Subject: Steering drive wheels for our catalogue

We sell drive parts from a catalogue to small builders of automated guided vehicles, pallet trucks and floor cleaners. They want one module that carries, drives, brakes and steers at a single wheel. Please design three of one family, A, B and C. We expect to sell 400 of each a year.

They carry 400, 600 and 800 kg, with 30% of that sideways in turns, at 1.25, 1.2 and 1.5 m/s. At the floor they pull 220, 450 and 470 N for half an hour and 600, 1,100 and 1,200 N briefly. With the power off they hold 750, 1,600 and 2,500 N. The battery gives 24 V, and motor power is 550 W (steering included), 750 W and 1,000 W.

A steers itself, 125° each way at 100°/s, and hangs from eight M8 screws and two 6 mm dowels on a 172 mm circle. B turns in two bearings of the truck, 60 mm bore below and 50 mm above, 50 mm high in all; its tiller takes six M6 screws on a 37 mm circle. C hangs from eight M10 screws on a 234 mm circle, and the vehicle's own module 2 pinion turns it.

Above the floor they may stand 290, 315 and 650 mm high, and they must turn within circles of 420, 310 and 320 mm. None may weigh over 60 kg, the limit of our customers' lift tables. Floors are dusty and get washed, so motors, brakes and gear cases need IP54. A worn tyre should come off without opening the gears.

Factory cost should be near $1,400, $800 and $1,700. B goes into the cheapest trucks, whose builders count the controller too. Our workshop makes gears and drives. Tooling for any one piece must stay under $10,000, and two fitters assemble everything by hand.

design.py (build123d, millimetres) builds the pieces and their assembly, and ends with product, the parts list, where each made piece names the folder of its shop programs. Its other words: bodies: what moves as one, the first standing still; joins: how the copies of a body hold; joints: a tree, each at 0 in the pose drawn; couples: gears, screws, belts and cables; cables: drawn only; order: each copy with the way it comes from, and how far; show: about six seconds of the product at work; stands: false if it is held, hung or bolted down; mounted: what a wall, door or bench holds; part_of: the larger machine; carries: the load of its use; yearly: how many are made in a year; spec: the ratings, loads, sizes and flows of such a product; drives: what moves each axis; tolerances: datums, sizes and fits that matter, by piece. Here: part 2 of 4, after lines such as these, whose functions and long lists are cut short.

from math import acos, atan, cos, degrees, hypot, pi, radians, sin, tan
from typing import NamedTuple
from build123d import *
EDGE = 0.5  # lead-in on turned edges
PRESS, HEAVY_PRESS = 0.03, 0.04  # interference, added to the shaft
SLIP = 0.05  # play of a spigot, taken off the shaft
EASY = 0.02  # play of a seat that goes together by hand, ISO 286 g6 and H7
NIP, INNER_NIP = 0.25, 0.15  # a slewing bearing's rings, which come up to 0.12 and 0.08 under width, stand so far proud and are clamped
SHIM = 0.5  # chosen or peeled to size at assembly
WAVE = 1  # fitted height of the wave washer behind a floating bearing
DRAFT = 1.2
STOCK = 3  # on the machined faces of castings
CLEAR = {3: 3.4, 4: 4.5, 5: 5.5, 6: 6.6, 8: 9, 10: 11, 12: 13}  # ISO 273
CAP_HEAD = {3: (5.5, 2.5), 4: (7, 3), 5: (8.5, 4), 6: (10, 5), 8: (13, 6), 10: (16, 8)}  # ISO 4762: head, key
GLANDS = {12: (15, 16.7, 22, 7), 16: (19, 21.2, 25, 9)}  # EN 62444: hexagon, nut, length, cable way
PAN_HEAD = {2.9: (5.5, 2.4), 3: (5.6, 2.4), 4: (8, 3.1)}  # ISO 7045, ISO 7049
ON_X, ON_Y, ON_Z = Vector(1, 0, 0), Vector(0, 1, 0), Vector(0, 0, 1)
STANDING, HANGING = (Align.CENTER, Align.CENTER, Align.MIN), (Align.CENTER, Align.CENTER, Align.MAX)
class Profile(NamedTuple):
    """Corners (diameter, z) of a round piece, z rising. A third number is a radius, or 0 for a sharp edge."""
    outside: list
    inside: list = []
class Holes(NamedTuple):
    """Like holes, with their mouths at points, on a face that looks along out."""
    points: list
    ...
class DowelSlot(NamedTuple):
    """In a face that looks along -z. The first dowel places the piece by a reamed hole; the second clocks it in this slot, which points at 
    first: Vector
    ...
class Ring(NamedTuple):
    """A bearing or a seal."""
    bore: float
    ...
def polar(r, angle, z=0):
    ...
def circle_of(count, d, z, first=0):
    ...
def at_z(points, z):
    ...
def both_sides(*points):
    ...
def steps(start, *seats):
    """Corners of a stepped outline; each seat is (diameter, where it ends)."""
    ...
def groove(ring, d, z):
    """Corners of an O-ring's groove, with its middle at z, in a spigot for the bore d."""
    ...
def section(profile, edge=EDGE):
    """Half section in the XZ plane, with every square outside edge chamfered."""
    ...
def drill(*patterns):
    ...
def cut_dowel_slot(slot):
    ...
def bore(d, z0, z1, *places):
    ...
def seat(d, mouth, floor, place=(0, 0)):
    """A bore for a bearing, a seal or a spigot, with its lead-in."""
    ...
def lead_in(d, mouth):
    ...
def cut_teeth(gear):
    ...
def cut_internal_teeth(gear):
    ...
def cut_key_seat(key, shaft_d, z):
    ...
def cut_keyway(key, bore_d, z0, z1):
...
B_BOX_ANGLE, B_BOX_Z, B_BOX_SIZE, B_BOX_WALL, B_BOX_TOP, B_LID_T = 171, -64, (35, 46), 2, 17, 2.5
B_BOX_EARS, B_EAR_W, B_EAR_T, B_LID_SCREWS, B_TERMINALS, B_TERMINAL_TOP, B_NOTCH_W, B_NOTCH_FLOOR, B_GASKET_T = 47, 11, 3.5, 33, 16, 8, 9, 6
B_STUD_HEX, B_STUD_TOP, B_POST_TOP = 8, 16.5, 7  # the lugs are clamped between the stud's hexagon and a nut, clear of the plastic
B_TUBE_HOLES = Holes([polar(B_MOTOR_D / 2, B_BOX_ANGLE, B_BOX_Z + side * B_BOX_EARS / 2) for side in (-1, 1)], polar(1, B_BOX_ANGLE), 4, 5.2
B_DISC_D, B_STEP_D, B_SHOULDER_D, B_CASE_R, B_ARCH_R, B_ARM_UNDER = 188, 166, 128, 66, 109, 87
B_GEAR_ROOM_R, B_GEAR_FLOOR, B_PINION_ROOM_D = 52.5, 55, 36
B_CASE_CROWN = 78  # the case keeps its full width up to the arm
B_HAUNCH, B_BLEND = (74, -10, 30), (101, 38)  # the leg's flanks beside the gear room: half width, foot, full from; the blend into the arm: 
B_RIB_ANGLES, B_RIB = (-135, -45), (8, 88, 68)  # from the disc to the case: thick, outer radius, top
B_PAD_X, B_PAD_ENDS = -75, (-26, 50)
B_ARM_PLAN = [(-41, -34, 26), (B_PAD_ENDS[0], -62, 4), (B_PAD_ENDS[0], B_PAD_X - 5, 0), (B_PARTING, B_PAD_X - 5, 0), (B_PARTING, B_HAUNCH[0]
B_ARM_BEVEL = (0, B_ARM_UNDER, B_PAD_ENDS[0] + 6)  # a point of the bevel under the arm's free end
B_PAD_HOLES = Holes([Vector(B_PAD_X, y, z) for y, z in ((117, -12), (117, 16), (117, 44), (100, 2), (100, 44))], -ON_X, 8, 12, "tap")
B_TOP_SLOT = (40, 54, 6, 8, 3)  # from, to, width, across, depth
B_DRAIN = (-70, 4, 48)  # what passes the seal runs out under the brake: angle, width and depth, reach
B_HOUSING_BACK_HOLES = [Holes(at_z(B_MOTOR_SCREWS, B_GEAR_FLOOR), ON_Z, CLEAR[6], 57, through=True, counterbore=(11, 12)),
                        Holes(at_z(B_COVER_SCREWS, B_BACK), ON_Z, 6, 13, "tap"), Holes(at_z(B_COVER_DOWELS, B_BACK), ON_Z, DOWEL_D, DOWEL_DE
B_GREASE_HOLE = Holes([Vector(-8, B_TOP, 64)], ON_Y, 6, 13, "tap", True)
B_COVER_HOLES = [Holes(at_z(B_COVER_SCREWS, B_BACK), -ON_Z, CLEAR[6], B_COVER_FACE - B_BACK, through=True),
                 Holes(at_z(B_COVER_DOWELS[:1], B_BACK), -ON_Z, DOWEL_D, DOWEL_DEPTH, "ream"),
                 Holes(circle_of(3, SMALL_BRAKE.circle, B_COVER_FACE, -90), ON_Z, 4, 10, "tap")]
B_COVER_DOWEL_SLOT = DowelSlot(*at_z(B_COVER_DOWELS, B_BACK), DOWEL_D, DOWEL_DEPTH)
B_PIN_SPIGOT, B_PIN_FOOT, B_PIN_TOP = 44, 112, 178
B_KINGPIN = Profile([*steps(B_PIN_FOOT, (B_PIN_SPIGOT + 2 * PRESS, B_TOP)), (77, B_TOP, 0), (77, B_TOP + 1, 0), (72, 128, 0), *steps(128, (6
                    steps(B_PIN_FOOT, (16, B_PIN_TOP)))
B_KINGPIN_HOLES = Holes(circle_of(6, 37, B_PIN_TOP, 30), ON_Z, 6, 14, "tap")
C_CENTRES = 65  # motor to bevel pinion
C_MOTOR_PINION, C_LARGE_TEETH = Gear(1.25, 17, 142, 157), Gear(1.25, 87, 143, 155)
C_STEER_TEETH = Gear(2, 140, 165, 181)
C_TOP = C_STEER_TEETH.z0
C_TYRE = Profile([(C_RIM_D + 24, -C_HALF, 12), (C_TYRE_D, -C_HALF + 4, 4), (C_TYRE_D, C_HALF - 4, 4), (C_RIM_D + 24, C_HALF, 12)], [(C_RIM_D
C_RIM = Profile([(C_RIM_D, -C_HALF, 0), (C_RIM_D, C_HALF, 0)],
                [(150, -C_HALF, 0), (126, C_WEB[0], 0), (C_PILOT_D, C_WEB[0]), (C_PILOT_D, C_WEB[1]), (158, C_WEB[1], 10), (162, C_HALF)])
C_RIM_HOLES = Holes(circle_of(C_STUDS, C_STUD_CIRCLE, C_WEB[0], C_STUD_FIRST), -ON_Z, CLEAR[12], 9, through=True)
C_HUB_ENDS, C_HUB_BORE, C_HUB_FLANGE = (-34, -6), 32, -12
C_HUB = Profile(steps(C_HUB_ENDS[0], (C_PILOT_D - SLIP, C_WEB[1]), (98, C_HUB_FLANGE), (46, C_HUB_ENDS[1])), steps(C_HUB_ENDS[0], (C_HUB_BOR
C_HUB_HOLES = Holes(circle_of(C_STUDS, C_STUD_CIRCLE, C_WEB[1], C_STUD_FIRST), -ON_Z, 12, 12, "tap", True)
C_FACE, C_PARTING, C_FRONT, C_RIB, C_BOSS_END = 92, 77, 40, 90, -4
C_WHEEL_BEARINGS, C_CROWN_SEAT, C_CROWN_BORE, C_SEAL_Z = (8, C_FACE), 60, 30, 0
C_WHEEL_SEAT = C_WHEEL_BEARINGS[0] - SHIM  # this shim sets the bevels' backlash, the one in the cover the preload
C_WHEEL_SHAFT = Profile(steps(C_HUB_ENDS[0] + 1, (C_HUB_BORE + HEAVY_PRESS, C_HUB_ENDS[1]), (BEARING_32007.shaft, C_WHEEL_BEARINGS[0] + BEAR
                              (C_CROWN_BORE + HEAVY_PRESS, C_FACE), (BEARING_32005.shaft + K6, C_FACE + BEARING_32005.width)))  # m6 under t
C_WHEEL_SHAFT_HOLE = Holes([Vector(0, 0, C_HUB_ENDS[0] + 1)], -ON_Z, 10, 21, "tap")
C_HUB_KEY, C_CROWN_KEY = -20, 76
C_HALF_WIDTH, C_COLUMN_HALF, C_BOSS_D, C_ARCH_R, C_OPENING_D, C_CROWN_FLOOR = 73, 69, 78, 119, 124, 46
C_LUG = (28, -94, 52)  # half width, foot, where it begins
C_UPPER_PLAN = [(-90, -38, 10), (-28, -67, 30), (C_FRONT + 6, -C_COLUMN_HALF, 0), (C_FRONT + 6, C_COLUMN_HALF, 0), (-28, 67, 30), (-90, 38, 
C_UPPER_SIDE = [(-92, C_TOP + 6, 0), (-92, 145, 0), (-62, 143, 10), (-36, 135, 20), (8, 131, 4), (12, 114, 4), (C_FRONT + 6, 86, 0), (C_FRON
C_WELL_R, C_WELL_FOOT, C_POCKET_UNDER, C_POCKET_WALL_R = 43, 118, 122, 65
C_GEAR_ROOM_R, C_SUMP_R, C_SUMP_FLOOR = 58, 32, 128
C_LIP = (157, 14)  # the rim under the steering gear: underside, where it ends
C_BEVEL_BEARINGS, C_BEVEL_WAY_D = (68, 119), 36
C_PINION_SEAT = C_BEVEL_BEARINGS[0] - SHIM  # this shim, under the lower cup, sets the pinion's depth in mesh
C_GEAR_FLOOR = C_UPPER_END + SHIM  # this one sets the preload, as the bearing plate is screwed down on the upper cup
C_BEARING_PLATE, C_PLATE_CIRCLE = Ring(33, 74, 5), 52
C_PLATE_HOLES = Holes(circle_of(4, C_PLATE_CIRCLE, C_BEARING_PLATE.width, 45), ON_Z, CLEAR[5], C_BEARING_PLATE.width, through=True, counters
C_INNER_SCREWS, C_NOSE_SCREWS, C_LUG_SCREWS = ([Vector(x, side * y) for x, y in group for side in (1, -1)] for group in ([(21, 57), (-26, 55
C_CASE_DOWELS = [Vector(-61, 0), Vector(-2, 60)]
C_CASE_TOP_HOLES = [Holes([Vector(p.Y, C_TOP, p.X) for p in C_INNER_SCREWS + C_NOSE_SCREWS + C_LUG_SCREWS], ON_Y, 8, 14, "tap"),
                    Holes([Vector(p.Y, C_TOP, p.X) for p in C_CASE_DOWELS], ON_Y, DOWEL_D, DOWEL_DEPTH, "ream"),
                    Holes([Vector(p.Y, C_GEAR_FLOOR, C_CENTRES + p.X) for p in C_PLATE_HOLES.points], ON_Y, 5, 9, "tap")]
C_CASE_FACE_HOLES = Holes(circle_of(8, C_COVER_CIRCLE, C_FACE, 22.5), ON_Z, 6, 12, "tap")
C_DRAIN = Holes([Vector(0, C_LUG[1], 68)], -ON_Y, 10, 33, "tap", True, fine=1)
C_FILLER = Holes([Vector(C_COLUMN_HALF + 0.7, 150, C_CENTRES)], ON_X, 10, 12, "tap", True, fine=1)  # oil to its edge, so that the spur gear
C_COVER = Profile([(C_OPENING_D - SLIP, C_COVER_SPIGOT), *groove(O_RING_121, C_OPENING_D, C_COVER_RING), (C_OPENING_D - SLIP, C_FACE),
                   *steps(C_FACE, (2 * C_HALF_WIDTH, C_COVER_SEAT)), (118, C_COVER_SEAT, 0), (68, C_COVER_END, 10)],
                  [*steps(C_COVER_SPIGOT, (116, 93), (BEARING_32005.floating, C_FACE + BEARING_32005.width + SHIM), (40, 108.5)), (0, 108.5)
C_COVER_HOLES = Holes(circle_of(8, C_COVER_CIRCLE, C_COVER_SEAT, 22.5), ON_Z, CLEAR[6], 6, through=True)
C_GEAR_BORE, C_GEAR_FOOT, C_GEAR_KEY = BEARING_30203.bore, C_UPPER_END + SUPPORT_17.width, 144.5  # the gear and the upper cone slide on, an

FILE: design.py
C_LARGE_GEAR = Profile(steps(C_GEAR_FOOT, (26, C_LARGE_TEETH.z0), (C_LARGE_TEETH.tip, C_LARGE_TEETH.z1)), steps(C_GEAR_FOOT, (C_GEAR_BORE, C_LARGE_TEETH.z1)))
C_SPACER = Profile(steps(C_BEVEL_BEARINGS[0] + BEARING_30203.width, (23, C_BEVEL_BEARINGS[1])), steps(C_BEVEL_BEARINGS[0] + BEARING_30203.width, (BEARING_30203.bore + 0.2, C_BEVEL_BEARINGS[1])))
C_LOCK_NUT = Ring(15, 25, 5)  # KM2, M15 x 1

C_RACE_FOOT = 190
C_RING_ENDS, C_RING_D, C_RING_CIRCLE = (C_RACE_FOOT + NIP, 211), 254, 234
C_RETAINER_D, C_RETAINER_BORE, C_RETAINER_T, C_RETAINER_CIRCLE, C_RETAINER_SCREWS = 245, 209, 6, 228, 16  # it dips into the gear's groove
C_RACE_TOP = C_RACE_FOOT + BEARING_RA19013.width
C_GEAR_TOP = C_RACE_TOP + SHIM  # the motor flange is screwed down on the gear; the shim under its lip is peeled to nip the inner ring by 0.02 at most
C_GEAR_CROWN = 185
C_GEAR_WEB, C_GEAR_RECESS, C_GEAR_GROOVE = 173, 146, Ring(207, 247, 12)
C_STEERING_GEAR = Profile([*steps(C_TOP, (C_STEER_TEETH.tip, C_STEER_TEETH.z1)), (268, C_STEER_TEETH.z1, 0), (252, C_GEAR_CROWN, 0),
                           *steps(C_GEAR_CROWN, (198, C_RACE_FOOT), (BEARING_RA19013.bore - SLIP, C_GEAR_TOP))], steps(C_TOP, (100, C_GEAR_WEB), (C_GEAR_RECESS, C_GEAR_TOP)))
C_FLANGE_CIRCLE = 163
C_STEERING_GEAR_HOLES = [Holes(at_z(C_INNER_SCREWS + C_LUG_SCREWS, C_GEAR_WEB), ON_Z, CLEAR[8], 8, through=True),
                         Holes(at_z(C_NOSE_SCREWS, C_GEAR_TOP), ON_Z, CLEAR[8], C_GEAR_TOP - C_TOP, through=True, counterbore=(14, C_GEAR_TOP - C_GEAR_WEB)),
                         Holes(circle_of(8, C_FLANGE_CIRCLE, C_GEAR_TOP), ON_Z, 8, 15, "tap")]
C_GEAR_REAMED = Holes(at_z(C_CASE_DOWELS[:1], C_TOP), -ON_Z, DOWEL_D, C_GEAR_WEB - C_TOP, "ream", True)
C_GEAR_DOWEL_SLOT = DowelSlot(*at_z(C_CASE_DOWELS, C_TOP), DOWEL_D, DOWEL_DEPTH)
C_RING_SKIRT = C_GEAR_CROWN + 1.5
C_FIXED_RING = Profile([(C_RING_D, C_RING_SKIRT, 1), (C_RING_D, C_RING_ENDS[1], 1.5)],
                       steps(C_RING_SKIRT, (C_GEAR_GROOVE.outside, C_RING_ENDS[0]), (BEARING_RA19013.outside + SLIP, C_RACE_TOP), (206, 207), (216, C_RING_ENDS[1])))
C_FIXED_RING_HOLES = [Holes(circle_of(8, C_RING_CIRCLE, C_RING_ENDS[1], 22.5), ON_Z, 10, 21, "tap", True),
                      Holes(circle_of(C_RETAINER_SCREWS, C_RETAINER_CIRCLE, C_RING_ENDS[0], 180 / C_RETAINER_SCREWS), -ON_Z, 4, 7, "tap")]
C_RETAINER_HOLES = Holes(circle_of(C_RETAINER_SCREWS, C_RETAINER_CIRCLE, C_RETAINER_T, 180 / C_RETAINER_SCREWS), ON_Z, CLEAR[4], C_RETAINER_T, through=True, countersink=9.2)

C_FRAME_ENDS, C_FIN_D, C_FRAME_D, C_STATOR_D, C_FINS, C_FIN_T, C_TIE_CIRCLE, C_SHIELD_TOP = (221, 375), 146, 131, 120, 44, 3.2, 138, 403
C_NOSE_END, C_NOSE_BEARING, C_CORE, C_ROTOR_SEAT, C_SHIELD_IN, C_TOP_BEARING = 169, 177, (250, 330), 26, 384, 388
C_FLANGE_D, C_FLANGE_SPIGOT, C_FLANGE_RING, C_FLANGE_LIP = 180, 196, 199.5, 209.5
C_FRAME_FOOT_BORE = 116  # the stator stands on the step above it
C_MOTOR_FLANGE = Profile([*steps(C_NOSE_END, (60, C_FLANGE_SPIGOT)), (C_GEAR_RECESS - SLIP, C_FLANGE_SPIGOT), *groove(O_RING_142, C_GEAR_RECESS, C_FLANGE_RING),
                          (C_GEAR_RECESS - SLIP, C_GEAR_TOP), *steps(C_GEAR_TOP, (SHIM_190.outside, C_FLANGE_LIP)), (C_FLANGE_D, C_FLANGE_LIP), (C_FLANGE_D, C_FRAME_ENDS[0], 2),
                          *steps(C_FRAME_ENDS[0], (C_FRAME_FOOT_BORE - SLIP, 225))], steps(C_NOSE_END, (SEAL_25.outside, C_NOSE_BEARING), (BEARING_6005.housing, 189), (49, 205), (108, 225)))
C_MOTOR_FLANGE_HOLES = [Holes(circle_of(8, C_FLANGE_CIRCLE, C_FRAME_ENDS[0]), ON_Z, CLEAR[8], C_FRAME_ENDS[0] - C_GEAR_TOP, through=True),
                        Holes(circle_of(4, C_TIE_CIRCLE, C_FRAME_ENDS[0], 45), ON_Z, 6, 12, "tap")]
C_VENT_ANGLE, C_VENT_R, C_VENT_Z = 67.5, 64, 215  # the oil room breathes through two holes that meet
C_VENT_HOLES = [Holes([polar(C_VENT_R, C_VENT_ANGLE, C_FLANGE_SPIGOT)], -ON_Z, 4, C_VENT_Z - C_FLANGE_SPIGOT),
                Holes([polar(C_FLANGE_D / 2, C_VENT_ANGLE, C_VENT_Z)], polar(1, C_VENT_ANGLE), 5, C_FLANGE_D / 2 + 4 - C_VENT_R),
                Holes([polar(C_FLANGE_D / 2, C_VENT_ANGLE, C_VENT_Z)], polar(1, C_VENT_ANGLE), 6, 12, "tap")]
C_PAD_W, C_PAD_Y, C_BLOCK_Z, C_SOCKET_Z = 36, C_FIN_D / 2, 296, 366  # a plain strip for the terminals
C_PAD = Plane((0, C_PAD_Y, C_BLOCK_Z), x_dir=-ON_X, z_dir=ON_Y)
C_BLOCK_SCREWS, C_LEAD_HOLE, C_LEAD_HOLE_D, C_CORE_MIDDLE = [Vector(-6, -47), Vector(-12, 31)], Vector(4, 43), 12, sum(C_CORE) / 2
C_LEAD_BUSH = Ring(C_LEAD_HOLE_D, 14, 12.5)  # it keeps the phase leads off the frame
C_FRAME_BORE = Profile(steps(C_FRAME_ENDS[0], (C_FIN_D + 10, C_FRAME_ENDS[1])), steps(C_FRAME_ENDS[0], (C_FRAME_FOOT_BORE, C_CORE[0]), (C_STATOR_D, C_FRAME_ENDS[1])))
C_FRAME_HOLES = [Holes([C_PAD.from_local_coords(p) for p in C_BLOCK_SCREWS], ON_Y, 4, 8.5, "tap"), Holes([C_PAD.from_local_coords(C_LEAD_HOLE)], ON_Y, C_LEAD_BUSH.outside, 14.5, through=True),
                 Holes([Vector(0, C_PAD_Y, C_SOCKET_Z)], ON_Y, 12, 14, "tap", True, fine=1), Holes([Vector(0, C_PAD_Y, C_CORE_MIDDLE)], ON_Y, DOG_SCREW[0], 13.2, "tap", True)]
C_SHIELD = Profile([(C_STATOR_D - SLIP, 371), (C_STATOR_D - SLIP, C_FRAME_ENDS[1]), (158, C_FRAME_ENDS[1], 1.5), (158, C_SHIELD_TOP, 3)],
                   steps(371, (110, C_SHIELD_IN), (BEARING_6003.floating, C_TOP_BEARING + BEARING_6003.width + WAVE), (30, C_SHIELD_TOP)))
C_TIE_SEAT = 391
C_SHIELD_HOLES = [Holes(circle_of(4, C_TIE_CIRCLE, C_SHIELD_TOP, 45), ON_Z, CLEAR[6], 28, through=True, counterbore=(11, C_SHIELD_TOP - C_TIE_SEAT)),
                  Holes(circle_of(3, LARGE_BRAKE.circle, C_SHIELD_TOP, 90), ON_Z, 6, 13, "tap"), Holes(circle_of(2, HALL_CIRCLE, C_SHIELD_IN), -ON_Z, 3, 7, "tap")]
C_BRAKE_CLIP, C_HALL_SEAT = C_SHIELD_TOP + LARGE_BRAKE.plate + BRAKE_HUB, (C_SHIELD_IN - HALL_GAP - HALL_MAGNET.width, C_TOP_BEARING)
C_MOTOR_SHAFT = Profile(steps(C_MOTOR_PINION.z0, (C_MOTOR_PINION.tip, C_MOTOR_PINION.z1), (17, C_NOSE_END), (BEARING_6005.shaft, 189), (30, C_CORE[0]),
                              (C_ROTOR_SEAT + PRESS, C_HALL_SEAT[0]), (HALL_SEAT, C_HALL_SEAT[1]), (BEARING_6003.shaft, C_SHIELD_TOP + BRAKE_SHOULDER),
                              (LARGE_BRAKE.bore - EASY, C_BRAKE_CLIP), (LARGE_BRAKE.clip.bore, C_BRAKE_CLIP + CLIP_GROOVE), (LARGE_BRAKE.bore - EASY, 427)))
C_BRAKE_KEY = C_SHIELD_TOP + LARGE_BRAKE.plate + BRAKE_HUB / 2


# ---------------------------------------------------------------- made pieces, unit A
def make_a_tyre():
    with BuildPart() as tyre:
        revolve(section(A_TYRE), Axis.Z)
    return tyre.part


def make_a_rim():
    with BuildPart() as rim:
        revolve(section(A_RIM), Axis.Z)
        drill(*A_RIM_HOLES)
    return rim.part


def make_a_ring_gear():
    with BuildPart() as gear:
        revolve(section(A_RING_GEAR), Axis.Z)
        drill(A_RING_GEAR_HOLES)
        cut_internal_teeth(A_RING_TEETH)
    return gear.part


def make_a_dome():
    with BuildPart() as dome:
        revolve(section(A_DOME), Axis.Z)
        drill(A_DOME_POCKETS)
    return dome.part


def make_a_motor_shell():
    with BuildPart() as shell:
        revolve(section(A_MOTOR_SHELL), Axis.Z)
        drill(*A_SHELL_HOLES, A_DOG_HOLE)
    return shell.part


def make_a_motor_shield():
    with BuildPart() as shield:
        revolve(section(A_SHIELD), Axis.Z)
        drill(*A_SHIELD_HOLES)
        inner, width, floor = A_LEAD_SLOT
        for name in ("brake", "encoder"):
            with BuildSketch(Plane.XY.offset(floor)):
                with Locations(polar((inner + A_LEAD_R) / 2, HALL_PLUGS[name])):
                    SlotCenterToCenter(A_LEAD_R - inner, width, rotation=HALL_PLUGS[name])
            extrude(amount=A_SHIELD_IN - floor, mode=Mode.SUBTRACT)
    return shield.part


def make_a_motor_shaft():
    with BuildPart() as shaft:
        revolve(section(A_MOTOR_SHAFT), Axis.Z)
        cut_key_seat(KEY_4, SMALL_BRAKE.bore, A_BRAKE_KEY)
        cut_key_seat(KEY_6, A_ROTOR_SEAT, A_CORE_MIDDLE)
        cut_hall_flat(*A_HALL_SEAT)
        cut_teeth(A_MOTOR_PINION)
    return shaft.part


def middle(gear):
    return (gear.z0 + gear.z1) / 2


def make_a_countershaft():
    with BuildPart() as shaft:
        revolve(section(A_COUNTERSHAFT), Axis.Z)
        cut_key_seat(KEY_5, A_GEAR_SEAT, middle(A_LARGE_TEETH) + 1)
        cut_teeth(A_COUNTER_PINION)
    return shaft.part


def make_a_large_gear():
    with BuildPart() as gear:
        revolve(section(A_LARGE_GEAR), Axis.Z)
        cut_keyway(KEY_5, A_GEAR_SEAT, A_LARGE_TEETH.z0, A_LARGE_TEETH.z1)
        cut_teeth(A_LARGE_TEETH)
    return gear.part


def leg_outline(half, top):
    """Square at the top and round about the axle."""
    with BuildSketch() as outline:
        with BuildLine():
            Polyline((half, 0), (half, top), (-half, top), (-half, 0))
            ThreePointArc((-half, 0), (0, -half), (half, 0))
        make_face()
    return outline.sketch


def arch(radius, z0, z1):
    """The room for a tyre under an arm, wider toward z0 by the draft."""
    return section(Profile([(2 * radius + taper(z1 - z0), z0), (2 * radius, z1)]), 0)


def a_support_casting():
    """Parted across the axle, behind the sealing disc."""
    top, disc = A_TOP + STOCK + 1, A_DISC_FACE - STOCK
    with BuildPart() as casting:
        drafted(rounded([(-A_HALF_WIDTH, A_ARM_UNDER - 1), (A_HALF_WIDTH, A_ARM_UNDER - 1), (A_HALF_WIDTH, top), (-A_HALF_WIDTH, top)]), A_PARTING, A_FRONT)
        revolve(arch(A_ARCH_R, A_FRONT - 1, A_PARTING), Axis.Z, mode=Mode.SUBTRACT)
        drafted(rounded([(-A_HALF_WIDTH, A_FOOT, A_FOOT_R), (A_HALF_WIDTH, A_FOOT, A_FOOT_R), (A_HALF_WIDTH, top), (-A_HALF_WIDTH, top)]), A_PARTING, A_BACK + STOCK)
        revolve(section(Profile([(A_SHOULDER_D + 2 * STOCK - taper(39), A_BOSS_END - STOCK, 3), (A_SHOULDER_D + 2 * STOCK, disc, 3),
                                 (A_DISC_D - taper(9), disc, 0), (A_DISC_D, A_PARTING, 0)])), Axis.Z)
    return casting.part


def a_gear_room():
    return rounded([(-A_GEAR_ROOM_R, A_CENTRES + A_GEAR_ROOM_R, A_GEAR_ROOM_R - 0.5), (-A_GEAR_ROOM_R, 20, 12), (-22, -14, 12), (22, -14, 12), (A_GEAR_ROOM_R, 20, 12),
                    (A_GEAR_ROOM_R, A_CENTRES + A_GEAR_ROOM_R, A_GEAR_ROOM_R - 0.5)])


def a_channel():
    return rounded([(A_CHANNEL_END, -A_CHANNEL_W / 2), (A_BACK + 20, -A_CHANNEL_W / 2), (A_BACK + 20, A_CHANNEL_W / 2), (A_CHANNEL_END, A_CHANNEL_W / 2)], 8)


def turned_boss(profile, reach):
    """What is milled away round a boss, out to the diameter reach."""
    z0, z1 = profile[0][1], profile[-1][1]
    return section(Profile([(reach, z0 - 2 * STOCK), (reach, z1)], [(0, z0 - 2 * STOCK), (0, z0), *profile]), 0)


A_BOSS = [(BEARING_QJ1820.sliding - 2 * EDGE, A_BOSS_END), (BEARING_QJ1820.sliding, A_BOSS_END + EDGE), (BEARING_QJ1820.sliding, A_RACE_END), (A_SHOULDER_D, A_RACE_END), (A_SHOULDER_D, A_DISC_FACE)]


def make_a_support():
    counter = (0, A_CENTRES)
    with BuildPart() as support:
        add(a_support_casting())
        split(bisect_by=plan(A_TOP), keep=Keep.BOTTOM)
        split(bisect_by=Plane.XY.offset(A_BACK), keep=Keep.BOTTOM)
        revolve(turned_boss(A_BOSS, A_DISC_D + 2), Axis.Z, mode=Mode.SUBTRACT)
        extrude(Pos(0, 0, A_GEAR_FLOOR) * a_gear_room(), A_BACK - A_GEAR_FLOOR, dir=ON_Z, mode=Mode.SUBTRACT)
        seat(A_NOSE_D, A_BOSS_END, A_NOSE_END + 2)
        bore(24, A_NOSE_END, A_GEAR_FLOOR)
        bore(A_PINION_ROOM_D, A_COUNTER_PINION.z0 - 1, A_GEAR_FLOOR, counter)
        seat(BEARING_NJ202.housing, A_GEAR_FLOOR, A_COUNTER_BEARINGS[0], counter)
        extrude(plan(A_TOP) * a_channel(), A_CHANNEL_DEPTH, dir=-ON_Y, mode=Mode.SUBTRACT)
        drill(*A_SUPPORT_BACK_HOLES, *A_SUPPORT_TOP_HOLES)
    return support.part

def make_a_gear_cover():
    floor = A_COUNTER_BEARINGS[1] + BEARING_6001.width + WAVE
    with BuildPart() as cover:
        extrude(Pos(0, 0, A_BACK) * rounded(A_COVER_OUTLINE), A_COVER_T, dir=ON_Z)
        with Locations((0, A_CENTRES, A_COUNTER_BEARINGS[1])):
            Cylinder(A_COVER_BOSS_D / 2, A_BACK - A_COUNTER_BEARINGS[1], align=STANDING)
        seat(BEARING_6001.floating, A_COUNTER_BEARINGS[1], floor, (0, A_CENTRES))
        drill(*A_COVER_HOLES)
        cut_dowel_slot(A_COVER_DOWEL_SLOT)
    return cover.part


def a_plate_outline():
    """A fan: an arc through both lobes, and tangents from them to the hub."""
    lobe = -A_STEER_ANGLE
    flank = lobe + degrees(acos((A_PLATE_HUB_R - A_PLATE_LOBE_R) / A_STEER_R))
    rim, side, hub = ([polar(A_STEER_R + A_PLATE_LOBE_R, s * lobe) for s in (-1, 1)], [polar(A_STEER_R, s * lobe) + polar(A_PLATE_LOBE_R, s * flank) for s in (-1, 1)],
                      [polar(A_PLATE_HUB_R, s * flank) for s in (-1, 1)])
    with BuildSketch() as outline:
        with BuildLine():
            ThreePointArc(rim[0], polar(A_STEER_R + A_PLATE_LOBE_R, 0), rim[1])
            RadiusArc(rim[1], side[1], -A_PLATE_LOBE_R)
            Line(side[1], hub[1])
            ThreePointArc(hub[1], polar(A_PLATE_HUB_R, 180), hub[0])
            Line(hub[0], side[0])
            RadiusArc(side[0], rim[0], -A_PLATE_LOBE_R)
        make_face()
    return outline.sketch


def make_a_top_plate():
    with BuildPart() as plate:
        extrude(a_plate_outline(), A_PLATE_T, dir=ON_Z)
        extrude(rounded(A_PLATE_SLOT, 6), A_PLATE_T, dir=ON_Z, mode=Mode.SUBTRACT)
        seat(A_GEARMOTOR_PILOT, 0, A_PLATE_T, (A_STEER_AT.X, A_STEER_AT.Y))
        drill(*A_PLATE_CUT_HOLES, *A_PLATE_TAPPED, A_PLATE_REAMED)
        cut_dowel_slot(A_PLATE_DOWEL_SLOT)
    return plate.part


def make_a_mesh_guard():
    """z = 0 stands on the top plate, with the pinion's axis at the origin and the ring toward -x."""
    room, outside, roof, top = A_GUARD
    with BuildPart() as guard:
        Cylinder(outside / 2, top, align=STANDING)
        with BuildSketch():
            with Locations((A_GUARD_SCREWS[1].X, 0)):
                SlotCenterToCenter(2 * A_GUARD_SCREWS[1].Y, 12, rotation=90)
        extrude(amount=A_GUARD_EAR)
        bore(room, 0, roof)
        bore(A_SLEW_TEETH.tip + 2 * A_GUARD_GAP, 0, roof, (-A_STEER_R, 0))
        bore(CLEAR[4], 0, A_GUARD_EAR, *A_GUARD_SCREWS)
    return guard.part


def stop_outline(half):
    """A length of the stops' circle, with radial ends."""
    with BuildSketch() as outline:
        Circle(A_STOP_R + A_STOP_W / 2)
        Circle(A_STOP_R - A_STOP_W / 2, mode=Mode.SUBTRACT)
        Polygon((0, 0), polar(2 * A_STOP_R, -half), polar(2 * A_STOP_R, half), align=None, mode=Mode.INTERSECT)
    return outline.sketch


def make_a_hard_stop():
    with BuildPart() as stop:
        extrude(stop_outline(A_STOP_HALF), A_STOP_T, dir=ON_Z)
        drill(A_STOP_HOLES)
    return stop.part


def make_a_limit_dog():
    with BuildPart() as dog:
        extrude(stop_outline(A_LIMIT_HALF), A_STOP_T, dir=ON_Z)
        drill(A_LIMIT_HOLES)
    return dog.part


def make_a_hub():
    with BuildPart() as hub:
        revolve(section(A_HUB), Axis.Z)
        drill(*A_HUB_HOLES)
        cut_dowel_slot(A_HUB_DOWEL_SLOT)
    return hub.part


def make_a_hub_cap():
    with BuildPart() as cap:
        revolve(section(A_HUB_CAP), Axis.Z)
        drill(A_HUB_CAP_HOLES)
    return cap.part


def make_a_toothed_ring():
    with BuildPart() as ring:
        revolve(section(A_TOOTHED_RING), Axis.Z)
        drill(*A_TOOTHED_RING_HOLES)
        cut_teeth(A_SLEW_TEETH)
    return ring.part


def make_a_retainer():
    with BuildPart() as retainer:
        Cylinder(A_RETAINER_D / 2, A_RETAINER_T, align=STANDING)
        bore(A_SHOULDER_BORE, 0, A_RETAINER_T)
        drill(A_RETAINER_HOLES)
    return retainer.part


def make_a_steering_pinion():
    with BuildPart() as pinion:
        revolve(section(A_STEER_PINION), Axis.Z)
        cut_keyway(KEY_6, A_GEARMOTOR_SHAFT, A_PINION_HUB, A_STEER_TEETH.z1)
        drill(A_PINION_SCREW)
        cut_teeth(A_STEER_TEETH)
    return pinion.part


# ---------------------------------------------------------------- made pieces, unit B
def make_b_tyre():
    with BuildPart() as tyre:
        revolve(section(B_TYRE), Axis.Z)
    return tyre.part


def make_b_rim():
    with BuildPart() as rim:
        revolve(section(B_RIM), Axis.Z)
        drill(*B_RIM_HOLES)
    return rim.part


def make_b_wheel_hub():
    with BuildPart() as hub:
        revolve(section(B_WHEEL_HUB), Axis.Z)
        drill(*B_WHEEL_HUB_HOLES)
    return hub.part


def make_b_ring_gear():
    with BuildPart() as gear:
        revolve(section(B_RING_GEAR), Axis.Z)
        drill(B_RING_GEAR_HOLES)
        cut_internal_teeth(B_RING_TEETH)
    return gear.part


def make_b_countershaft():
    with BuildPart() as shaft:
        revolve(section(B_COUNTERSHAFT), Axis.Z)
        cut_key_seat(KEY_5, B_GEAR_SEAT, middle(B_LARGE_TEETH))
        cut_teeth(B_COUNTER_PINION)
    return shaft.part


def make_b_large_gear():
    with BuildPart() as gear:
        revolve(section(B_LARGE_GEAR), Axis.Z)
        cut_keyway(KEY_5, B_GEAR_SEAT, B_LARGE_TEETH.z0, B_LARGE_TEETH.z1)
        cut_teeth(B_LARGE_TEETH)
    return gear.part


def make_b_motor_flange():
    with BuildPart() as flange:
        revolve(section(B_MOTOR_FLANGE), Axis.Z)
        drill(*B_MOTOR_FLANGE_HOLES)
    return flange.part


def make_b_motor_tube():
    with BuildPart() as tube:
        revolve(section(B_MOTOR_TUBE), Axis.Z)
        drill(B_TUBE_HOLES, B_TUBE_PIN_HOLE)
    return tube.part


def make_b_end_cap():
    with BuildPart() as cap:
        revolve(section(B_END_CAP), Axis.Z)
        with BuildSketch(Plane.XY.offset(B_CAP_END)):
            with PolarLocations(B_TIE_CIRCLE / 2 + B_CAP_NOTCH_W / 2, 3):
                SlotCenterToCenter(B_CAP_NOTCH_W, B_CAP_NOTCH_W)
        extrude(amount=B_CAP_SEAT - B_CAP_END, mode=Mode.SUBTRACT)
        drill(*B_END_CAP_HOLES, B_LEAD_HOLES, B_CAP_PIN_HOLE)
    return cap.part


def make_b_motor_shaft():
    with BuildPart() as shaft:
        revolve(section(B_MOTOR_SHAFT), Axis.Z)
        cut_key_seat(KEY_4, SMALL_BRAKE.bore, B_BRAKE_KEY)
        cut_teeth(B_MOTOR_PINION)
    return shaft.part


def b_housing_casting():
    """Parted across the axle, behind the sealing disc; the arm reaches over the tyre and carries the side pad."""
    top, pad, back, disc = B_TOP + STOCK + 1, B_PAD_X - STOCK - 1, B_BACK + STOCK, B_DISC_FACE - STOCK
    (half, foot, full), (blend_r, blend_z), (rib_t, rib_r, rib_top), free_end = B_HAUNCH, B_BLEND, B_RIB, B_ARM_PLAN[0][0] - 1
    across = rounded([(pad, B_ARM_UNDER - 1, 3), (half, B_ARM_UNDER - 1, 3), (half, top, 14), (pad, top, 6)])
    flanks = rounded([(10 - B_CASE_R, foot, 3), (B_CASE_R - 10, foot, 3), (half, full, 30), (half, B_ARM_UNDER + 4, 20), (half - 26, top - 4, 10),
                      (26 - half, top - 4, 10), (-half, B_ARM_UNDER + 4, 20), (-half, full, 30)])
    web = rounded([(-half, full), (half, full), (half, B_ARM_UNDER + 6), (-half, B_ARM_UNDER + 6)])
    with BuildSketch() as case:
        add(stadium(B_CASE_R + 0.5, 0, B_CASE_CROWN))
        split(bisect_by=plan(top - 0.5), keep=Keep.BOTTOM)
    with BuildPart() as casting:
        drafted(across, B_PARTING, free_end)
        extrude(plan(0) * rounded(B_ARM_PLAN), 2 * B_TOP, dir=ON_Y, mode=Mode.INTERSECT)
        split(bisect_by=Plane(B_ARM_BEVEL, z_dir=ON_Y + ON_Z), keep=Keep.TOP)
        drafted(web, B_PARTING, blend_z)
        revolve(section(Profile([(2 * B_ARCH_R + taper(blend_z - free_end), free_end), (2 * B_ARCH_R, blend_z), (2 * blend_r, B_DISC_FACE)]), 0), Axis.Z, mode=Mode.SUBTRACT)
        with BuildPart():
            loft([Pos(0, 0, B_PARTING) * across, Pos(0, 0, back - 6) * rounded([(-58, B_ARM_UNDER + 4, 3), (58, B_ARM_UNDER + 4, 3), (58, top - 0.5, 22), (-58, top - 0.5, 12)])], ruled=True)
        drafted(case.sketch, B_PARTING, back)
        drafted(flanks, B_PARTING, back)
        for angle in B_RIB_ANGLES:
            with BuildPart():
                loft([Rot(0, 0, angle) * Pos(0, 0, z) * rounded([(0, -thick / 2), (reach, -thick / 2), (reach, thick / 2), (0, thick / 2)], 2)
                      for reach, thick, z in ((rib_r, rib_t, B_PARTING), (B_CASE_R - 1, rib_t - 2, rib_top))], ruled=True)
        revolve(section(Profile([(B_SHOULDER_D + 2 * STOCK - taper(43), B_BOSS_END - STOCK, 3), (B_SHOULDER_D + 2 * STOCK, B_STEP_FACE - STOCK, 3), (B_STEP_D + 5, B_STEP_FACE - STOCK, 2),
                                 (B_STEP_D + 6, disc, 2), (B_DISC_D - taper(12), disc, 0), (B_DISC_D, B_PARTING, 0)])), Axis.Z)
        drafted(stadium(B_GEAR_ROOM_R - 2, 0, B_CENTRES), back, B_GEAR_FLOOR + STOCK, Mode.SUBTRACT)
    return casting.part


B_BOSS = [(BEARING_QJ1824.sliding - 2 * EDGE, B_BOSS_END), (BEARING_QJ1824.sliding, B_BOSS_END + EDGE), (BEARING_QJ1824.sliding, B_RACE_END), (B_SHOULDER_D, B_RACE_END),
          (B_SHOULDER_D, B_STEP_FACE), (B_STEP_D, B_STEP_FACE), (B_STEP_D, B_DISC_FACE)]


def make_b_housing():
    counter = (0, B_CENTRES)
    start, end, width, across, depth = B_TOP_SLOT
    with BuildPart() as housing:
        add(b_housing_casting())
        split(bisect_by=plan(B_TOP), keep=Keep.BOTTOM)
        split(bisect_by=Plane.XY.offset(B_BACK), keep=Keep.BOTTOM)
        with Locations((B_PAD_X, B_ARM_UNDER - STOCK, 0)):
            Box(20, 60, 200, align=(Align.MAX, Align.MIN, Align.CENTER), mode=Mode.SUBTRACT)
        revolve(turned_boss(B_BOSS, 2 * B_BLEND[0] - 2), Axis.Z, mode=Mode.SUBTRACT)
        extrude(Pos(0, 0, B_GEAR_FLOOR) * stadium(B_GEAR_ROOM_R, 0, B_CENTRES), B_BACK - B_GEAR_FLOOR, dir=ON_Z, mode=Mode.SUBTRACT)
        seat(B_NOSE_D, B_BOSS_END, B_GEAR_FLOOR)
        bore(B_PINION_ROOM_D, B_COUNTER_PINION.z0 - 1, B_GEAR_FLOOR, counter)
        seat(BEARING_NJ1004.housing, B_GEAR_FLOOR, B_COUNTER_BEARINGS[0], counter)
        with BuildSketch(plan(B_TOP)):
            Circle(B_PIN_SPIGOT / 2)
        extrude(amount=-(B_TOP - B_ARM_UNDER), mode=Mode.SUBTRACT)
        lead_in(B_PIN_SPIGOT, plan(B_TOP))
        with BuildSketch(plan(B_TOP)):
            with Locations(((start + end) / 2, across)):
                SlotOverall(end - start, width)
        extrude(amount=-depth, mode=Mode.SUBTRACT)
        drill(*B_HOUSING_BACK_HOLES, B_PAD_HOLES, B_GREASE_HOLE)
    return housing.part


def b_cover_casting():
    with BuildPart() as casting:
        drafted(stadium(B_CASE_R, 0, B_CENTRES), B_COVER_PARTING, B_COVER_FACE + 2)
        fillet(casting.faces().sort_by(Axis.Z)[-1].edges(), 3)
    return casting.part


def make_b_gear_cover():
    floor = B_COUNTER_BEARINGS[1] + BEARING_6002.width + WAVE
    with BuildPart() as cover:
        add(b_cover_casting())
        split(bisect_by=Plane.XY.offset(B_BACK), keep=Keep.TOP)
        split(bisect_by=Plane.XY.offset(B_COVER_FACE), keep=Keep.BOTTOM)
        seat(BEARING_6002.floating, B_BACK, floor, (0, B_CENTRES))
        seat(SEAL_15.outside, B_BACK, B_BACK + SEAL_15.width + 1)
        bore(18, B_BACK, B_COVER_FACE)
        angle, width, reach = B_DRAIN
        with BuildSketch(Plane.XY.offset(B_COVER_FACE)):
            with Locations(polar(reach / 2, angle)):
                SlotCenterToCenter(reach, width, rotation=angle)
        extrude(amount=-width, mode=Mode.SUBTRACT)
        drill(*B_COVER_HOLES)
        cut_dowel_slot(B_COVER_DOWEL_SLOT)
    return cover.part


def make_b_kingpin():
    with BuildPart() as pin:
        revolve(section(B_KINGPIN), Axis.Z)
        drill(B_KINGPIN_HOLES)
    return pin.part


def make_b_terminal_box():
    """z = 0 touches the motor tube, whose axis runs along x."""
    length, width = B_BOX_SIZE
    with BuildPart() as box:
        with BuildSketch():
            RectangleRounded(length, width, 3)
        extrude(amount=B_BOX_TOP, taper=DRAFT)
        with BuildSketch():
            SlotCenterToCenter(B_BOX_EARS, B_EAR_W)
        extrude(amount=B_EAR_T, taper=DRAFT)
        with BuildSketch(Plane.XY.offset(B_BOX_TOP)):
            RectangleRounded(length - 2 * B_BOX_WALL, width - 2 * B_BOX_WALL, 1.5)
        extrude(amount=B_BOX_WALL - B_BOX_TOP, taper=DRAFT, mode=Mode.SUBTRACT)
        with BuildSketch():  # two feet stand on the tube
            with GridLocations(0, width - 8, 1, 2):
                Rectangle(length - 8, B_BOX_WALL)
        extrude(amount=-4, taper=DRAFT)
        with Locations((0, 0, -B_MOTOR_D / 2 - 0.02)):
            Cylinder(B_MOTOR_D / 2, length, rotation=(0, 90, 0), mode=Mode.SUBTRACT)
        with BuildSketch(Plane.XY.offset(B_BOX_WALL)):
            with GridLocations(0, B_LID_SCREWS, 1, 2):
                Circle(3.1)
            with GridLocations(0, (B_LID_SCREWS + width) / 2 - 1, 1, 2):
                Rectangle(6.2, (width - B_LID_SCREWS) / 2 - 1)
        extrude(amount=B_BOX_TOP - B_BOX_WALL, taper=DRAFT)
        with BuildSketch(Plane.XY.offset(B_BOX_WALL)):  # terminal posts
            with GridLocations(B_TERMINALS, 0, 2, 1):
                Circle(6)
        extrude(amount=B_POST_TOP - B_BOX_WALL, taper=DRAFT)
        with BuildSketch(Plane.XY.offset(B_BOX_TOP)):  # notches for the motor's leads and the supply
            with GridLocations(B_TERMINALS, width - B_BOX_WALL, 2, 2):
                Rectangle(B_NOTCH_W, 3 * B_BOX_WALL)
        extrude(amount=B_NOTCH_FLOOR - B_BOX_TOP, taper=DRAFT, mode=Mode.SUBTRACT)
        bore(CLEAR[4], 0, B_EAR_T, *both_sides((B_BOX_EARS / 2, 0)))
        with Locations(*circle_of(2, B_LID_SCREWS, B_BOX_TOP, 90)):
            Cone(1.08, 1.2, 10, align=HANGING, mode=Mode.SUBTRACT)
        with BuildSketch(Plane.XY.offset(B_BOX_WALL)):
            with GridLocations(B_TERMINALS, 0, 2, 1):
                RegularPolygon(B_STUD_HEX / 2, 6, major_radius=False)
        extrude(amount=B_POST_TOP - B_BOX_WALL, mode=Mode.SUBTRACT)
    return box.part


def make_b_terminal_lid():
    length, width = B_BOX_SIZE
    with BuildPart() as lid:
        with BuildSketch():
            RectangleRounded(length, width, 3)
        extrude(amount=B_LID_T, taper=DRAFT)
        fillet(lid.faces().sort_by(Axis.Z)[-1].edges(), 1.2)
        bore(3.2, 0, B_LID_T, (0, B_LID_SCREWS / 2), (0, -B_LID_SCREWS / 2))
    return lid.part


# ---------------------------------------------------------------- made pieces, unit C
def make_c_tyre():
    with BuildPart() as tyre:
        revolve(section(C_TYRE), Axis.Z)
    return tyre.part


def make_c_rim():
    with BuildPart() as rim:
        revolve(section(C_RIM), Axis.Z)
        drill(C_RIM_HOLES)
    return rim.part


def make_c_wheel_hub():
    with BuildPart() as hub:
        revolve(section(C_HUB), Axis.Z)
        cut_keyway(KEY_10, C_HUB_BORE, *C_HUB_ENDS)
        drill(C_HUB_HOLES)
    return hub.part


def make_c_wheel_shaft():
    with BuildPart() as shaft:
        revolve(section(C_WHEEL_SHAFT), Axis.Z)
        cut_key_seat(KEY_10, C_HUB_BORE, C_HUB_KEY)
        cut_key_seat(KEY_8, C_CROWN_BORE, C_CROWN_KEY)
        drill(C_WHEEL_SHAFT_HOLE)
    return shaft.part

def c_case_casting():
    """Parted across the axle, at the rib that runs round the column."""
    top, (lug_half, lug_foot, lug_from) = C_TOP + STOCK + 2, C_LUG
    wall = C_POCKET_WALL_R
    with BuildPart() as casting:
        extrude(plan(0) * rounded(C_UPPER_PLAN), top + 1, dir=ON_Y)  # the head that reaches over the tyre
        extrude(Plane.ZY * rounded(C_UPPER_SIDE), C_HALF_WIDTH, both=True, mode=Mode.INTERSECT)
        fillet([e for e in casting.edges() if e.bounding_box().max.Y < C_TOP - 10 and e.center().Z < C_FRONT and abs(e.center().X) > 20], 3)
        with BuildPart() as well:  # the oil well under the motor pinion
            extrude(plan(C_WELL_FOOT - 2) * rounded([(-C_WELL_R, -C_WELL_R, C_WELL_R - 3), (C_FRONT + 4, -C_WELL_R - 9), (C_FRONT + 4, C_WELL_R + 9), (-C_WELL_R, C_WELL_R, C_WELL_R - 3)]), 32, dir=ON_Y)
            split(bisect_by=Plane((0, C_WELL_FOOT - 1, C_FRONT), z_dir=polar(1, 90) + ON_Z * tan(radians(1.5))), keep=Keep.TOP)
            fillet(well.faces().sort_by(Axis.Y)[0].edges().sort_by(Axis.Z)[:-1], 8)
        revolve(arch(C_ARCH_R - 1, C_UPPER_SIDE[0][0], C_FRONT + 6), Axis.Z, mode=Mode.SUBTRACT)
        with BuildPart() as column:
            drafted(leg_outline(C_COLUMN_HALF + 0.7, top + 1), C_PARTING, C_FRONT)
            fillet(column.faces().sort_by(Axis.Z)[0].edges().sort_by(Axis.Y)[:-1], 5)
        with BuildPart() as rib:
            drafted(leg_outline(C_HALF_WIDTH, top + 1), C_PARTING, C_RIB)
            fillet(rib.faces().sort_by(Axis.Z)[-1].edges().sort_by(Axis.Y)[:-1], 3)
        drafted(rounded([(-C_HALF_WIDTH + 0.3, C_LIP[0], 2), (C_HALF_WIDTH - 0.3, C_LIP[0], 2), (C_HALF_WIDTH - 0.3, top + 3), (-C_HALF_WIDTH + 0.3, top + 3)]), C_PARTING, C_LIP[1])
        lug = rounded([(-lug_half - 8, -50), (-lug_half, lug_foot, 6), (lug_half, lug_foot, 6), (lug_half + 8, -50)])
        drafted(lug, C_PARTING, lug_from)
        drafted(lug, C_PARTING, C_RIB - 2)
        with BuildPart() as room:  # the room of the large gear, and its two screw lugs
            with BuildSketch(plan(C_POCKET_UNDER - 2)):
                with Locations((C_CENTRES, 0)):
                    Circle(wall)
                add(rounded([(C_PARTING, -wall - 1), (C_LUG_SCREWS[0].X + 9, -wall + 1, 8), (C_LUG_SCREWS[0].X + 9, wall - 1, 8), (C_PARTING, wall + 1)]))
            extrude(amount=top - C_POCKET_UNDER + 3)
            split(bisect_by=Plane.XY.offset(C_PARTING), keep=Keep.TOP)
            split(bisect_by=Plane((0, C_POCKET_UNDER - 1, C_PARTING), z_dir=ON_Y - ON_Z * tan(radians(4))), keep=Keep.TOP)
            fillet(room.faces().sort_by(Axis.Y)[0].edges().sort_by(Axis.Z)[1:], 5)
        revolve(section(Profile([(C_BOSS_D - taper(44), C_BOSS_END, 4), (C_BOSS_D, C_FRONT - 14, 20), (C_BOSS_D + 28, C_FRONT + 1, 0)])), Axis.Z)
        revolve(section(Profile([(2 * C_HALF_WIDTH - 0.4, C_PARTING + 1, 0), (2 * C_HALF_WIDTH - 1.2, C_FACE + STOCK, 0)])), Axis.Z)
        for side in (-1, 1):
            split(bisect_by=Plane((0, top, C_PARTING), z_dir=ON_Y + ON_Z * side * tan(radians(DRAFT))), keep=Keep.BOTTOM)
    return casting.part


C_AXLE_BORES = steps(C_BOSS_END - 1, (38, C_SEAL_Z), (SEAL_35.outside, C_WHEEL_SEAT), (BEARING_32007.floating, C_CROWN_FLOOR), (C_OPENING_D, C_FACE + 1))
C_UPRIGHT_BORES = steps(50, (C_BEVEL_WAY_D, C_PINION_SEAT), (BEARING_30203.floating, C_GEAR_FLOOR), (2 * C_GEAR_ROOM_R, C_TOP + 1))


def make_c_gear_case():
    with BuildPart() as case:
        add(c_case_casting())
        split(bisect_by=plan(C_TOP), keep=Keep.BOTTOM)
        bore(2 * C_HALF_WIDTH + 4, C_FACE, C_FACE + 2 * STOCK)
        revolve(section(Profile(C_AXLE_BORES), 0), Axis.Z, mode=Mode.SUBTRACT)
        upright = plan(0).shift_origin((0, 0, C_CENTRES))
        revolve(upright * section(Profile(C_UPRIGHT_BORES), 0), Axis(upright.origin, ON_Y), mode=Mode.SUBTRACT)
        for d, z in ((C_OPENING_D, C_FACE), (BEARING_32007.floating, C_CROWN_FLOOR), (SEAL_35.outside, C_WHEEL_SEAT)):
            lead_in(d, Plane.XY.offset(z))
        lead_in(BEARING_30203.floating, upright.offset(C_GEAR_FLOOR))
        with BuildSketch(plan(C_SUMP_FLOOR)):
            Circle(C_SUMP_R)
        extrude(amount=C_TOP - C_SUMP_FLOOR, mode=Mode.SUBTRACT)
        drill(*C_CASE_TOP_HOLES, C_CASE_FACE_HOLES, C_DRAIN, C_FILLER)
    return case.part


def make_c_side_cover():
    with BuildPart() as cover:
        revolve(section(C_COVER), Axis.Z)
        drill(C_COVER_HOLES)
    return cover.part


def make_c_large_gear():
    with BuildPart() as gear:
        revolve(section(C_LARGE_GEAR), Axis.Z)
        cut_keyway(KEY_5_LONG, C_GEAR_BORE, C_GEAR_FOOT, C_LARGE_TEETH.z1)
        cut_teeth(C_LARGE_TEETH)
    return gear.part


def make_c_bearing_plate():
    with BuildPart() as plate:
        Cylinder(C_BEARING_PLATE.outside / 2, C_BEARING_PLATE.width, align=STANDING)
        bore(C_BEARING_PLATE.bore, 0, C_BEARING_PLATE.width)
        drill(C_PLATE_HOLES)
    return plate.part


def make_c_spacer():
    with BuildPart() as spacer:
        revolve(section(C_SPACER), Axis.Z)
    return spacer.part


def make_c_steering_gear():
    with BuildPart() as gear:
        revolve(section(C_STEERING_GEAR), Axis.Z)
        with BuildSketch(Plane.XY.offset(C_GEAR_WEB)):
            Circle(C_GEAR_GROOVE.outside / 2)
            Circle(C_GEAR_GROOVE.bore / 2, mode=Mode.SUBTRACT)
        extrude(amount=C_GEAR_GROOVE.width, mode=Mode.SUBTRACT)
        drill(*C_STEERING_GEAR_HOLES, C_GEAR_REAMED)
        cut_dowel_slot(C_GEAR_DOWEL_SLOT)
        cut_teeth(C_STEER_TEETH)
    return gear.part


def make_c_fixed_ring():
    with BuildPart() as ring:
        revolve(section(C_FIXED_RING), Axis.Z)
        drill(*C_FIXED_RING_HOLES)
    return ring.part


def make_c_retainer():
    with BuildPart() as retainer:
        Cylinder(C_RETAINER_D / 2, C_RETAINER_T, align=STANDING)
        bore(C_RETAINER_BORE, 0, C_RETAINER_T)
        drill(C_RETAINER_HOLES)
    return retainer.part


def make_c_motor_flange():
    with BuildPart() as flange:
        revolve(section(C_MOTOR_FLANGE), Axis.Z)
        drill(*C_MOTOR_FLANGE_HOLES, *C_VENT_HOLES)
    return flange.part


def c_frame_outline():
    """The extruded section: a tie rod lies in every eleventh groove."""
    with BuildSketch() as outline:
        Circle(C_FRAME_D / 2)
        with PolarLocations(C_FRAME_D / 2, C_FINS, 45 + 180 / C_FINS):
            SlotOverall(C_FIN_D - C_FRAME_D, C_FIN_T)
        with Locations((0, C_PAD_Y - 8)):
            RectangleRounded(C_PAD_W, 16, 1)
    return outline.sketch


def make_c_finned_frame():
    with BuildPart() as frame:
        extrude(Pos(0, 0, C_FRAME_ENDS[0]) * c_frame_outline(), C_FRAME_ENDS[1] - C_FRAME_ENDS[0])
        revolve(section(C_FRAME_BORE), Axis.Z, mode=Mode.INTERSECT)
        drill(*C_FRAME_HOLES)
    return frame.part


def make_c_motor_shield():
    with BuildPart() as shield:
        revolve(section(C_SHIELD), Axis.Z)
        drill(*C_SHIELD_HOLES)
    return shield.part


def make_c_motor_shaft():
    with BuildPart() as shaft:
        revolve(section(C_MOTOR_SHAFT), Axis.Z)
        cut_key_seat(KEY_5, LARGE_BRAKE.bore, C_BRAKE_KEY)
        cut_key_seat(KEY_8, C_ROTOR_SEAT, C_CORE_MIDDLE)
        cut_hall_flat(*C_HALL_SEAT)
        cut_teeth(C_MOTOR_PINION)
    return shaft.part


def make_hall_board():
    with BuildPart() as board:
        Cylinder(HALL_D / 2, HALL_T, align=STANDING)
        bore(HALL_BORE, 0, HALL_T)
        bore(3.2, 0, HALL_T, *circle_of(2, HALL_CIRCLE, 0))
    return board.part


# ---------------------------------------------------------------- bought pieces
def socket(across, z, depth):
    with BuildSketch(Plane.XY.offset(z)) as key:
        RegularPolygon(across / 2, 6, major_radius=False)
    extrude(key.sketch, depth, dir=-ON_Z, mode=Mode.SUBTRACT)


def make_cap_screw(d, length):
    head, key = CAP_HEAD[d]
    with BuildPart() as screw:
        revolve(section(Profile([(d, -length), (d, 0), (head, 0, 0), (head, d)])), Axis.Z)
        socket(key, d, 0.55 * d)
    return screw.part


def make_countersunk_screw(d, length):
    with BuildPart() as screw:
        revolve(section(Profile([(d, -length), (d, -0.62 * d), (2.24 * d, 0)]), 0.4), Axis.Z)
        socket(0.6 * d, 0, 0.45 * d)
    return screw.part


def make_pan_screw(d, length):
    head, height = PAN_HEAD[d]
    with BuildPart() as screw:
        revolve(section(Profile([(d, -length), (d, 0), (head, 0, 0), (head, height, 0.55 * height)]), 0.4), Axis.Z)
        with Locations((0, 0, height)):
            for turn in (0, 90):
                Box(0.5 * head, 0.12 * head, 0.5 * height, rotation=(0, 0, turn), align=HANGING, mode=Mode.SUBTRACT)
    return screw.part


def make_set_screw(d, length):
    with BuildPart() as screw:
        revolve(section(Profile([(d, -length), (d, 0, 0)])), Axis.Z)
        socket(d / 2, 0, min(0.6 * d, length / 2))
    return screw.part


def make_dog_screw(d, length):
    with BuildPart() as screw:
        revolve(section(Profile(steps(-length, (DOG_D, DOG_LENGTH - length), (d, 0))), 0.4), Axis.Z)
        socket(d / 2, 0, d / 2)
    return screw.part


def make_rod(d, z0, z1):
    with BuildPart() as rod:
        revolve(section(Profile(steps(z0, (d, z1)))), Axis.Z)
    return rod.part


def make_nut(d, across, height):
    with BuildPart() as nut:
        with BuildSketch():
            RegularPolygon(across / 2, 6, major_radius=False)
        extrude(amount=height)
        corner = 0.06 * across
        revolve(section(Profile([(across, 0), (1.2 * across, corner), (1.2 * across, height - corner), (across, height)], steps(0, (d, height))), 0), Axis.Z, mode=Mode.INTERSECT)
    return nut.part


def make_ring(ring, edge=0):
    with BuildPart() as piece:
        revolve(section(Profile(steps(0, (ring.outside, ring.width)), steps(0, (ring.bore, ring.width))), edge), Axis.Z)
    return piece.part


def make_end_washer(size):
    with BuildPart() as washer:
        add(make_ring(size, EDGE))
        drill(Holes([Vector(0, 0, size.width)], ON_Z, size.bore, size.width, countersink=22.4))
    return washer.part


def make_terminal_stud():
    with BuildPart() as stud:
        with BuildSketch(Plane.XY.offset(B_BOX_WALL)):
            RegularPolygon(B_STUD_HEX / 2 + PRESS, 6, major_radius=False)
        extrude(amount=B_TERMINAL_TOP - B_BOX_WALL)
        add(make_rod(5, B_BOX_WALL, B_STUD_TOP))
    return stud.part


def make_hall_magnet():
    with BuildPart() as magnet:
        with BuildSketch():
            Circle(HALL_MAGNET.bore / 2)
            split(bisect_by=Plane.YZ.offset(HALL_FLAT + HALL_GLUE), keep=Keep.BOTTOM)
        hole = extrude(amount=HALL_MAGNET.width, mode=Mode.PRIVATE)
        add(make_rod(HALL_MAGNET.outside, 0, HALL_MAGNET.width))
        add(hole, mode=Mode.SUBTRACT)
    return magnet.part


def make_key(key):
    with BuildPart() as piece:
        with BuildSketch():
            SlotOverall(key.length, key.width)
        extrude(amount=key.height)
    return piece.part


def make_bearing_inner(size):
    return make_ring(Ring(size.bore, size.race, size.width), 0.3)


def make_bearing_outer(size):
    return make_ring(Ring(size.race + 0.1, size.outside, size.width), 0.3)


def roller_cone(size, play=0):
    """Corners of the cone that the rollers sweep; the cup's back is at z = 0."""
    return [(size.race + play, 0), (size.race + play + 2 * size.width * tan(radians(ROLLER_ANGLE)), size.width)]


def make_cone(size):
    with BuildPart() as cone:
        revolve(section(Profile(roller_cone(size), steps(0, (size.bore, size.width))), 0.3), Axis.Z)
    return cone.part


def make_cup(size):
    with BuildPart() as cup:
        revolve(section(Profile(steps(0, (size.outside, size.width)), roller_cone(size, 0.1)), 0.3), Axis.Z)
    return cup.part


def ball_row(size, play=0):
    return Pos(0, 0, size.width / 2) * Torus((size.bore + size.outside) / 4, 0.14 * (size.outside - size.bore) + play, mode=Mode.PRIVATE)


def make_floating_inner(size):
    with BuildPart() as ring:
        add(make_bearing_inner(size))
        add(ball_row(size, 0.1), mode=Mode.SUBTRACT)
    return ring.part


def make_floating_outer(size):
    """It slides in its seat; the row of balls, drawn as a ring on it, locates it on the inner ring."""
    with BuildPart() as ring:
        add([make_bearing_outer(size), ball_row(size)])
    return ring.part


def make_shaft_seal(size):
    """The lip lies at the far end from the flat back, which is at z = 0."""
    lip, case = size.bore + 3, size.outside - 3
    with BuildPart() as seal:
        revolve(section(Profile([*steps(0, (size.outside, size.width)), (case, size.width), (case, 2), (lip + 1, 2), (lip + 1, size.width - 1)],
                                [(lip, 0), (size.bore, size.width - 3), (size.bore, size.width - 1)]), 0), Axis.Z)
    return seal.part


def make_face_seal(size):
    """Its lip stands on the face at z = width."""
    mid = (size.bore + size.outside) / 2
    with BuildPart() as seal:
        revolve(section(Profile([*steps(0, (size.outside, 3)), (mid, 3), (mid + 3, size.width)], [(size.bore, 0), (size.bore, 3), (mid, size.width)]), 0), Axis.Z)
    return seal.part


def make_wiper_seal(size):
    """Drawn free: its back is pressed into the recess, and its lip bent aside."""
    back, lip = size.outside + 0.4, size.bore - 0.6
    with BuildPart() as seal:
        revolve(section(Profile(steps(0, (back, size.width)), [(size.bore + 6, 0), (size.bore + 6, size.width - 1), (lip, size.width - 0.7), (lip, size.width)]), 0), Axis.Z)
    return seal.part


def make_o_ring(size):
    with BuildPart() as ring:
        Torus((size.bore + size.cord) / 2, size.cord / 2)
    return ring.part


def make_gland(d, spare=False):
    """One that waits for the vehicle's cable is closed by its knock-out disc."""
    across, nut, end, way = GLANDS[d]
    with BuildPart() as gland:
        revolve(section(Profile([*steps(-8, (d, 5.5)), (nut, 5.5), (nut, end - 5, 6), (d, end)], steps(-8, (way, end))), 0), Axis.Z)
        with BuildSketch():
            RegularPolygon(across / 2, 6, major_radius=False)
            Circle(way / 2, mode=Mode.SUBTRACT)
        extrude(amount=3.5)
        if spare:
            Cylinder(way / 2, 1, align=STANDING)
    return gland.part


def make_cable_grip():
    """A split rubber block, drawn free: the top plate squeezes it by 14% onto the five cables."""
    with BuildPart() as grip:
        with BuildSketch(Plane.YZ):
            Rectangle(A_CHANNEL_W + 1, A_CHANNEL_DEPTH + 1.5)
            for y, d in A_CABLES.values():
                with Locations((y, 0)):
                    Circle(d / 2, mode=Mode.SUBTRACT)
        extrude(amount=-A_GRIP_T)
    return grip.part


def make_shield_socket():
    """M8 round socket; the plug's nut screws onto its nose."""
    with BuildPart() as body:
        revolve(section(Profile(steps(-5.5, (8, 9))), 0.3), Axis.Z)
        with BuildSketch():
            RegularPolygon(5, 6, major_radius=False)
        extrude(amount=2.5)
        bore(5.6, 3, 9)
    return body.part


def make_lead_plug():
    with BuildPart() as plug:
        revolve(section(Profile([*steps(3.5, (9.6, 11), (8.6, 18)), (5, A_PLUG_END, 0)], [(8, 3.5), (8, 9), (5.5, 9), (5.5, 4), (0, 4), (0, A_PLUG_END)]), 0.3), Axis.Z)
    return plug.part


def make_conduit_fitting():
    with BuildPart() as fitting:
        revolve(section(Profile(steps(-5, (10, 0), (12, A_FITTING)), steps(-5, (A_CONDUIT.bore, 2), (A_CONDUIT.outside - 0.06, A_FITTING))), 0.3), Axis.Z)
    return fitting.part
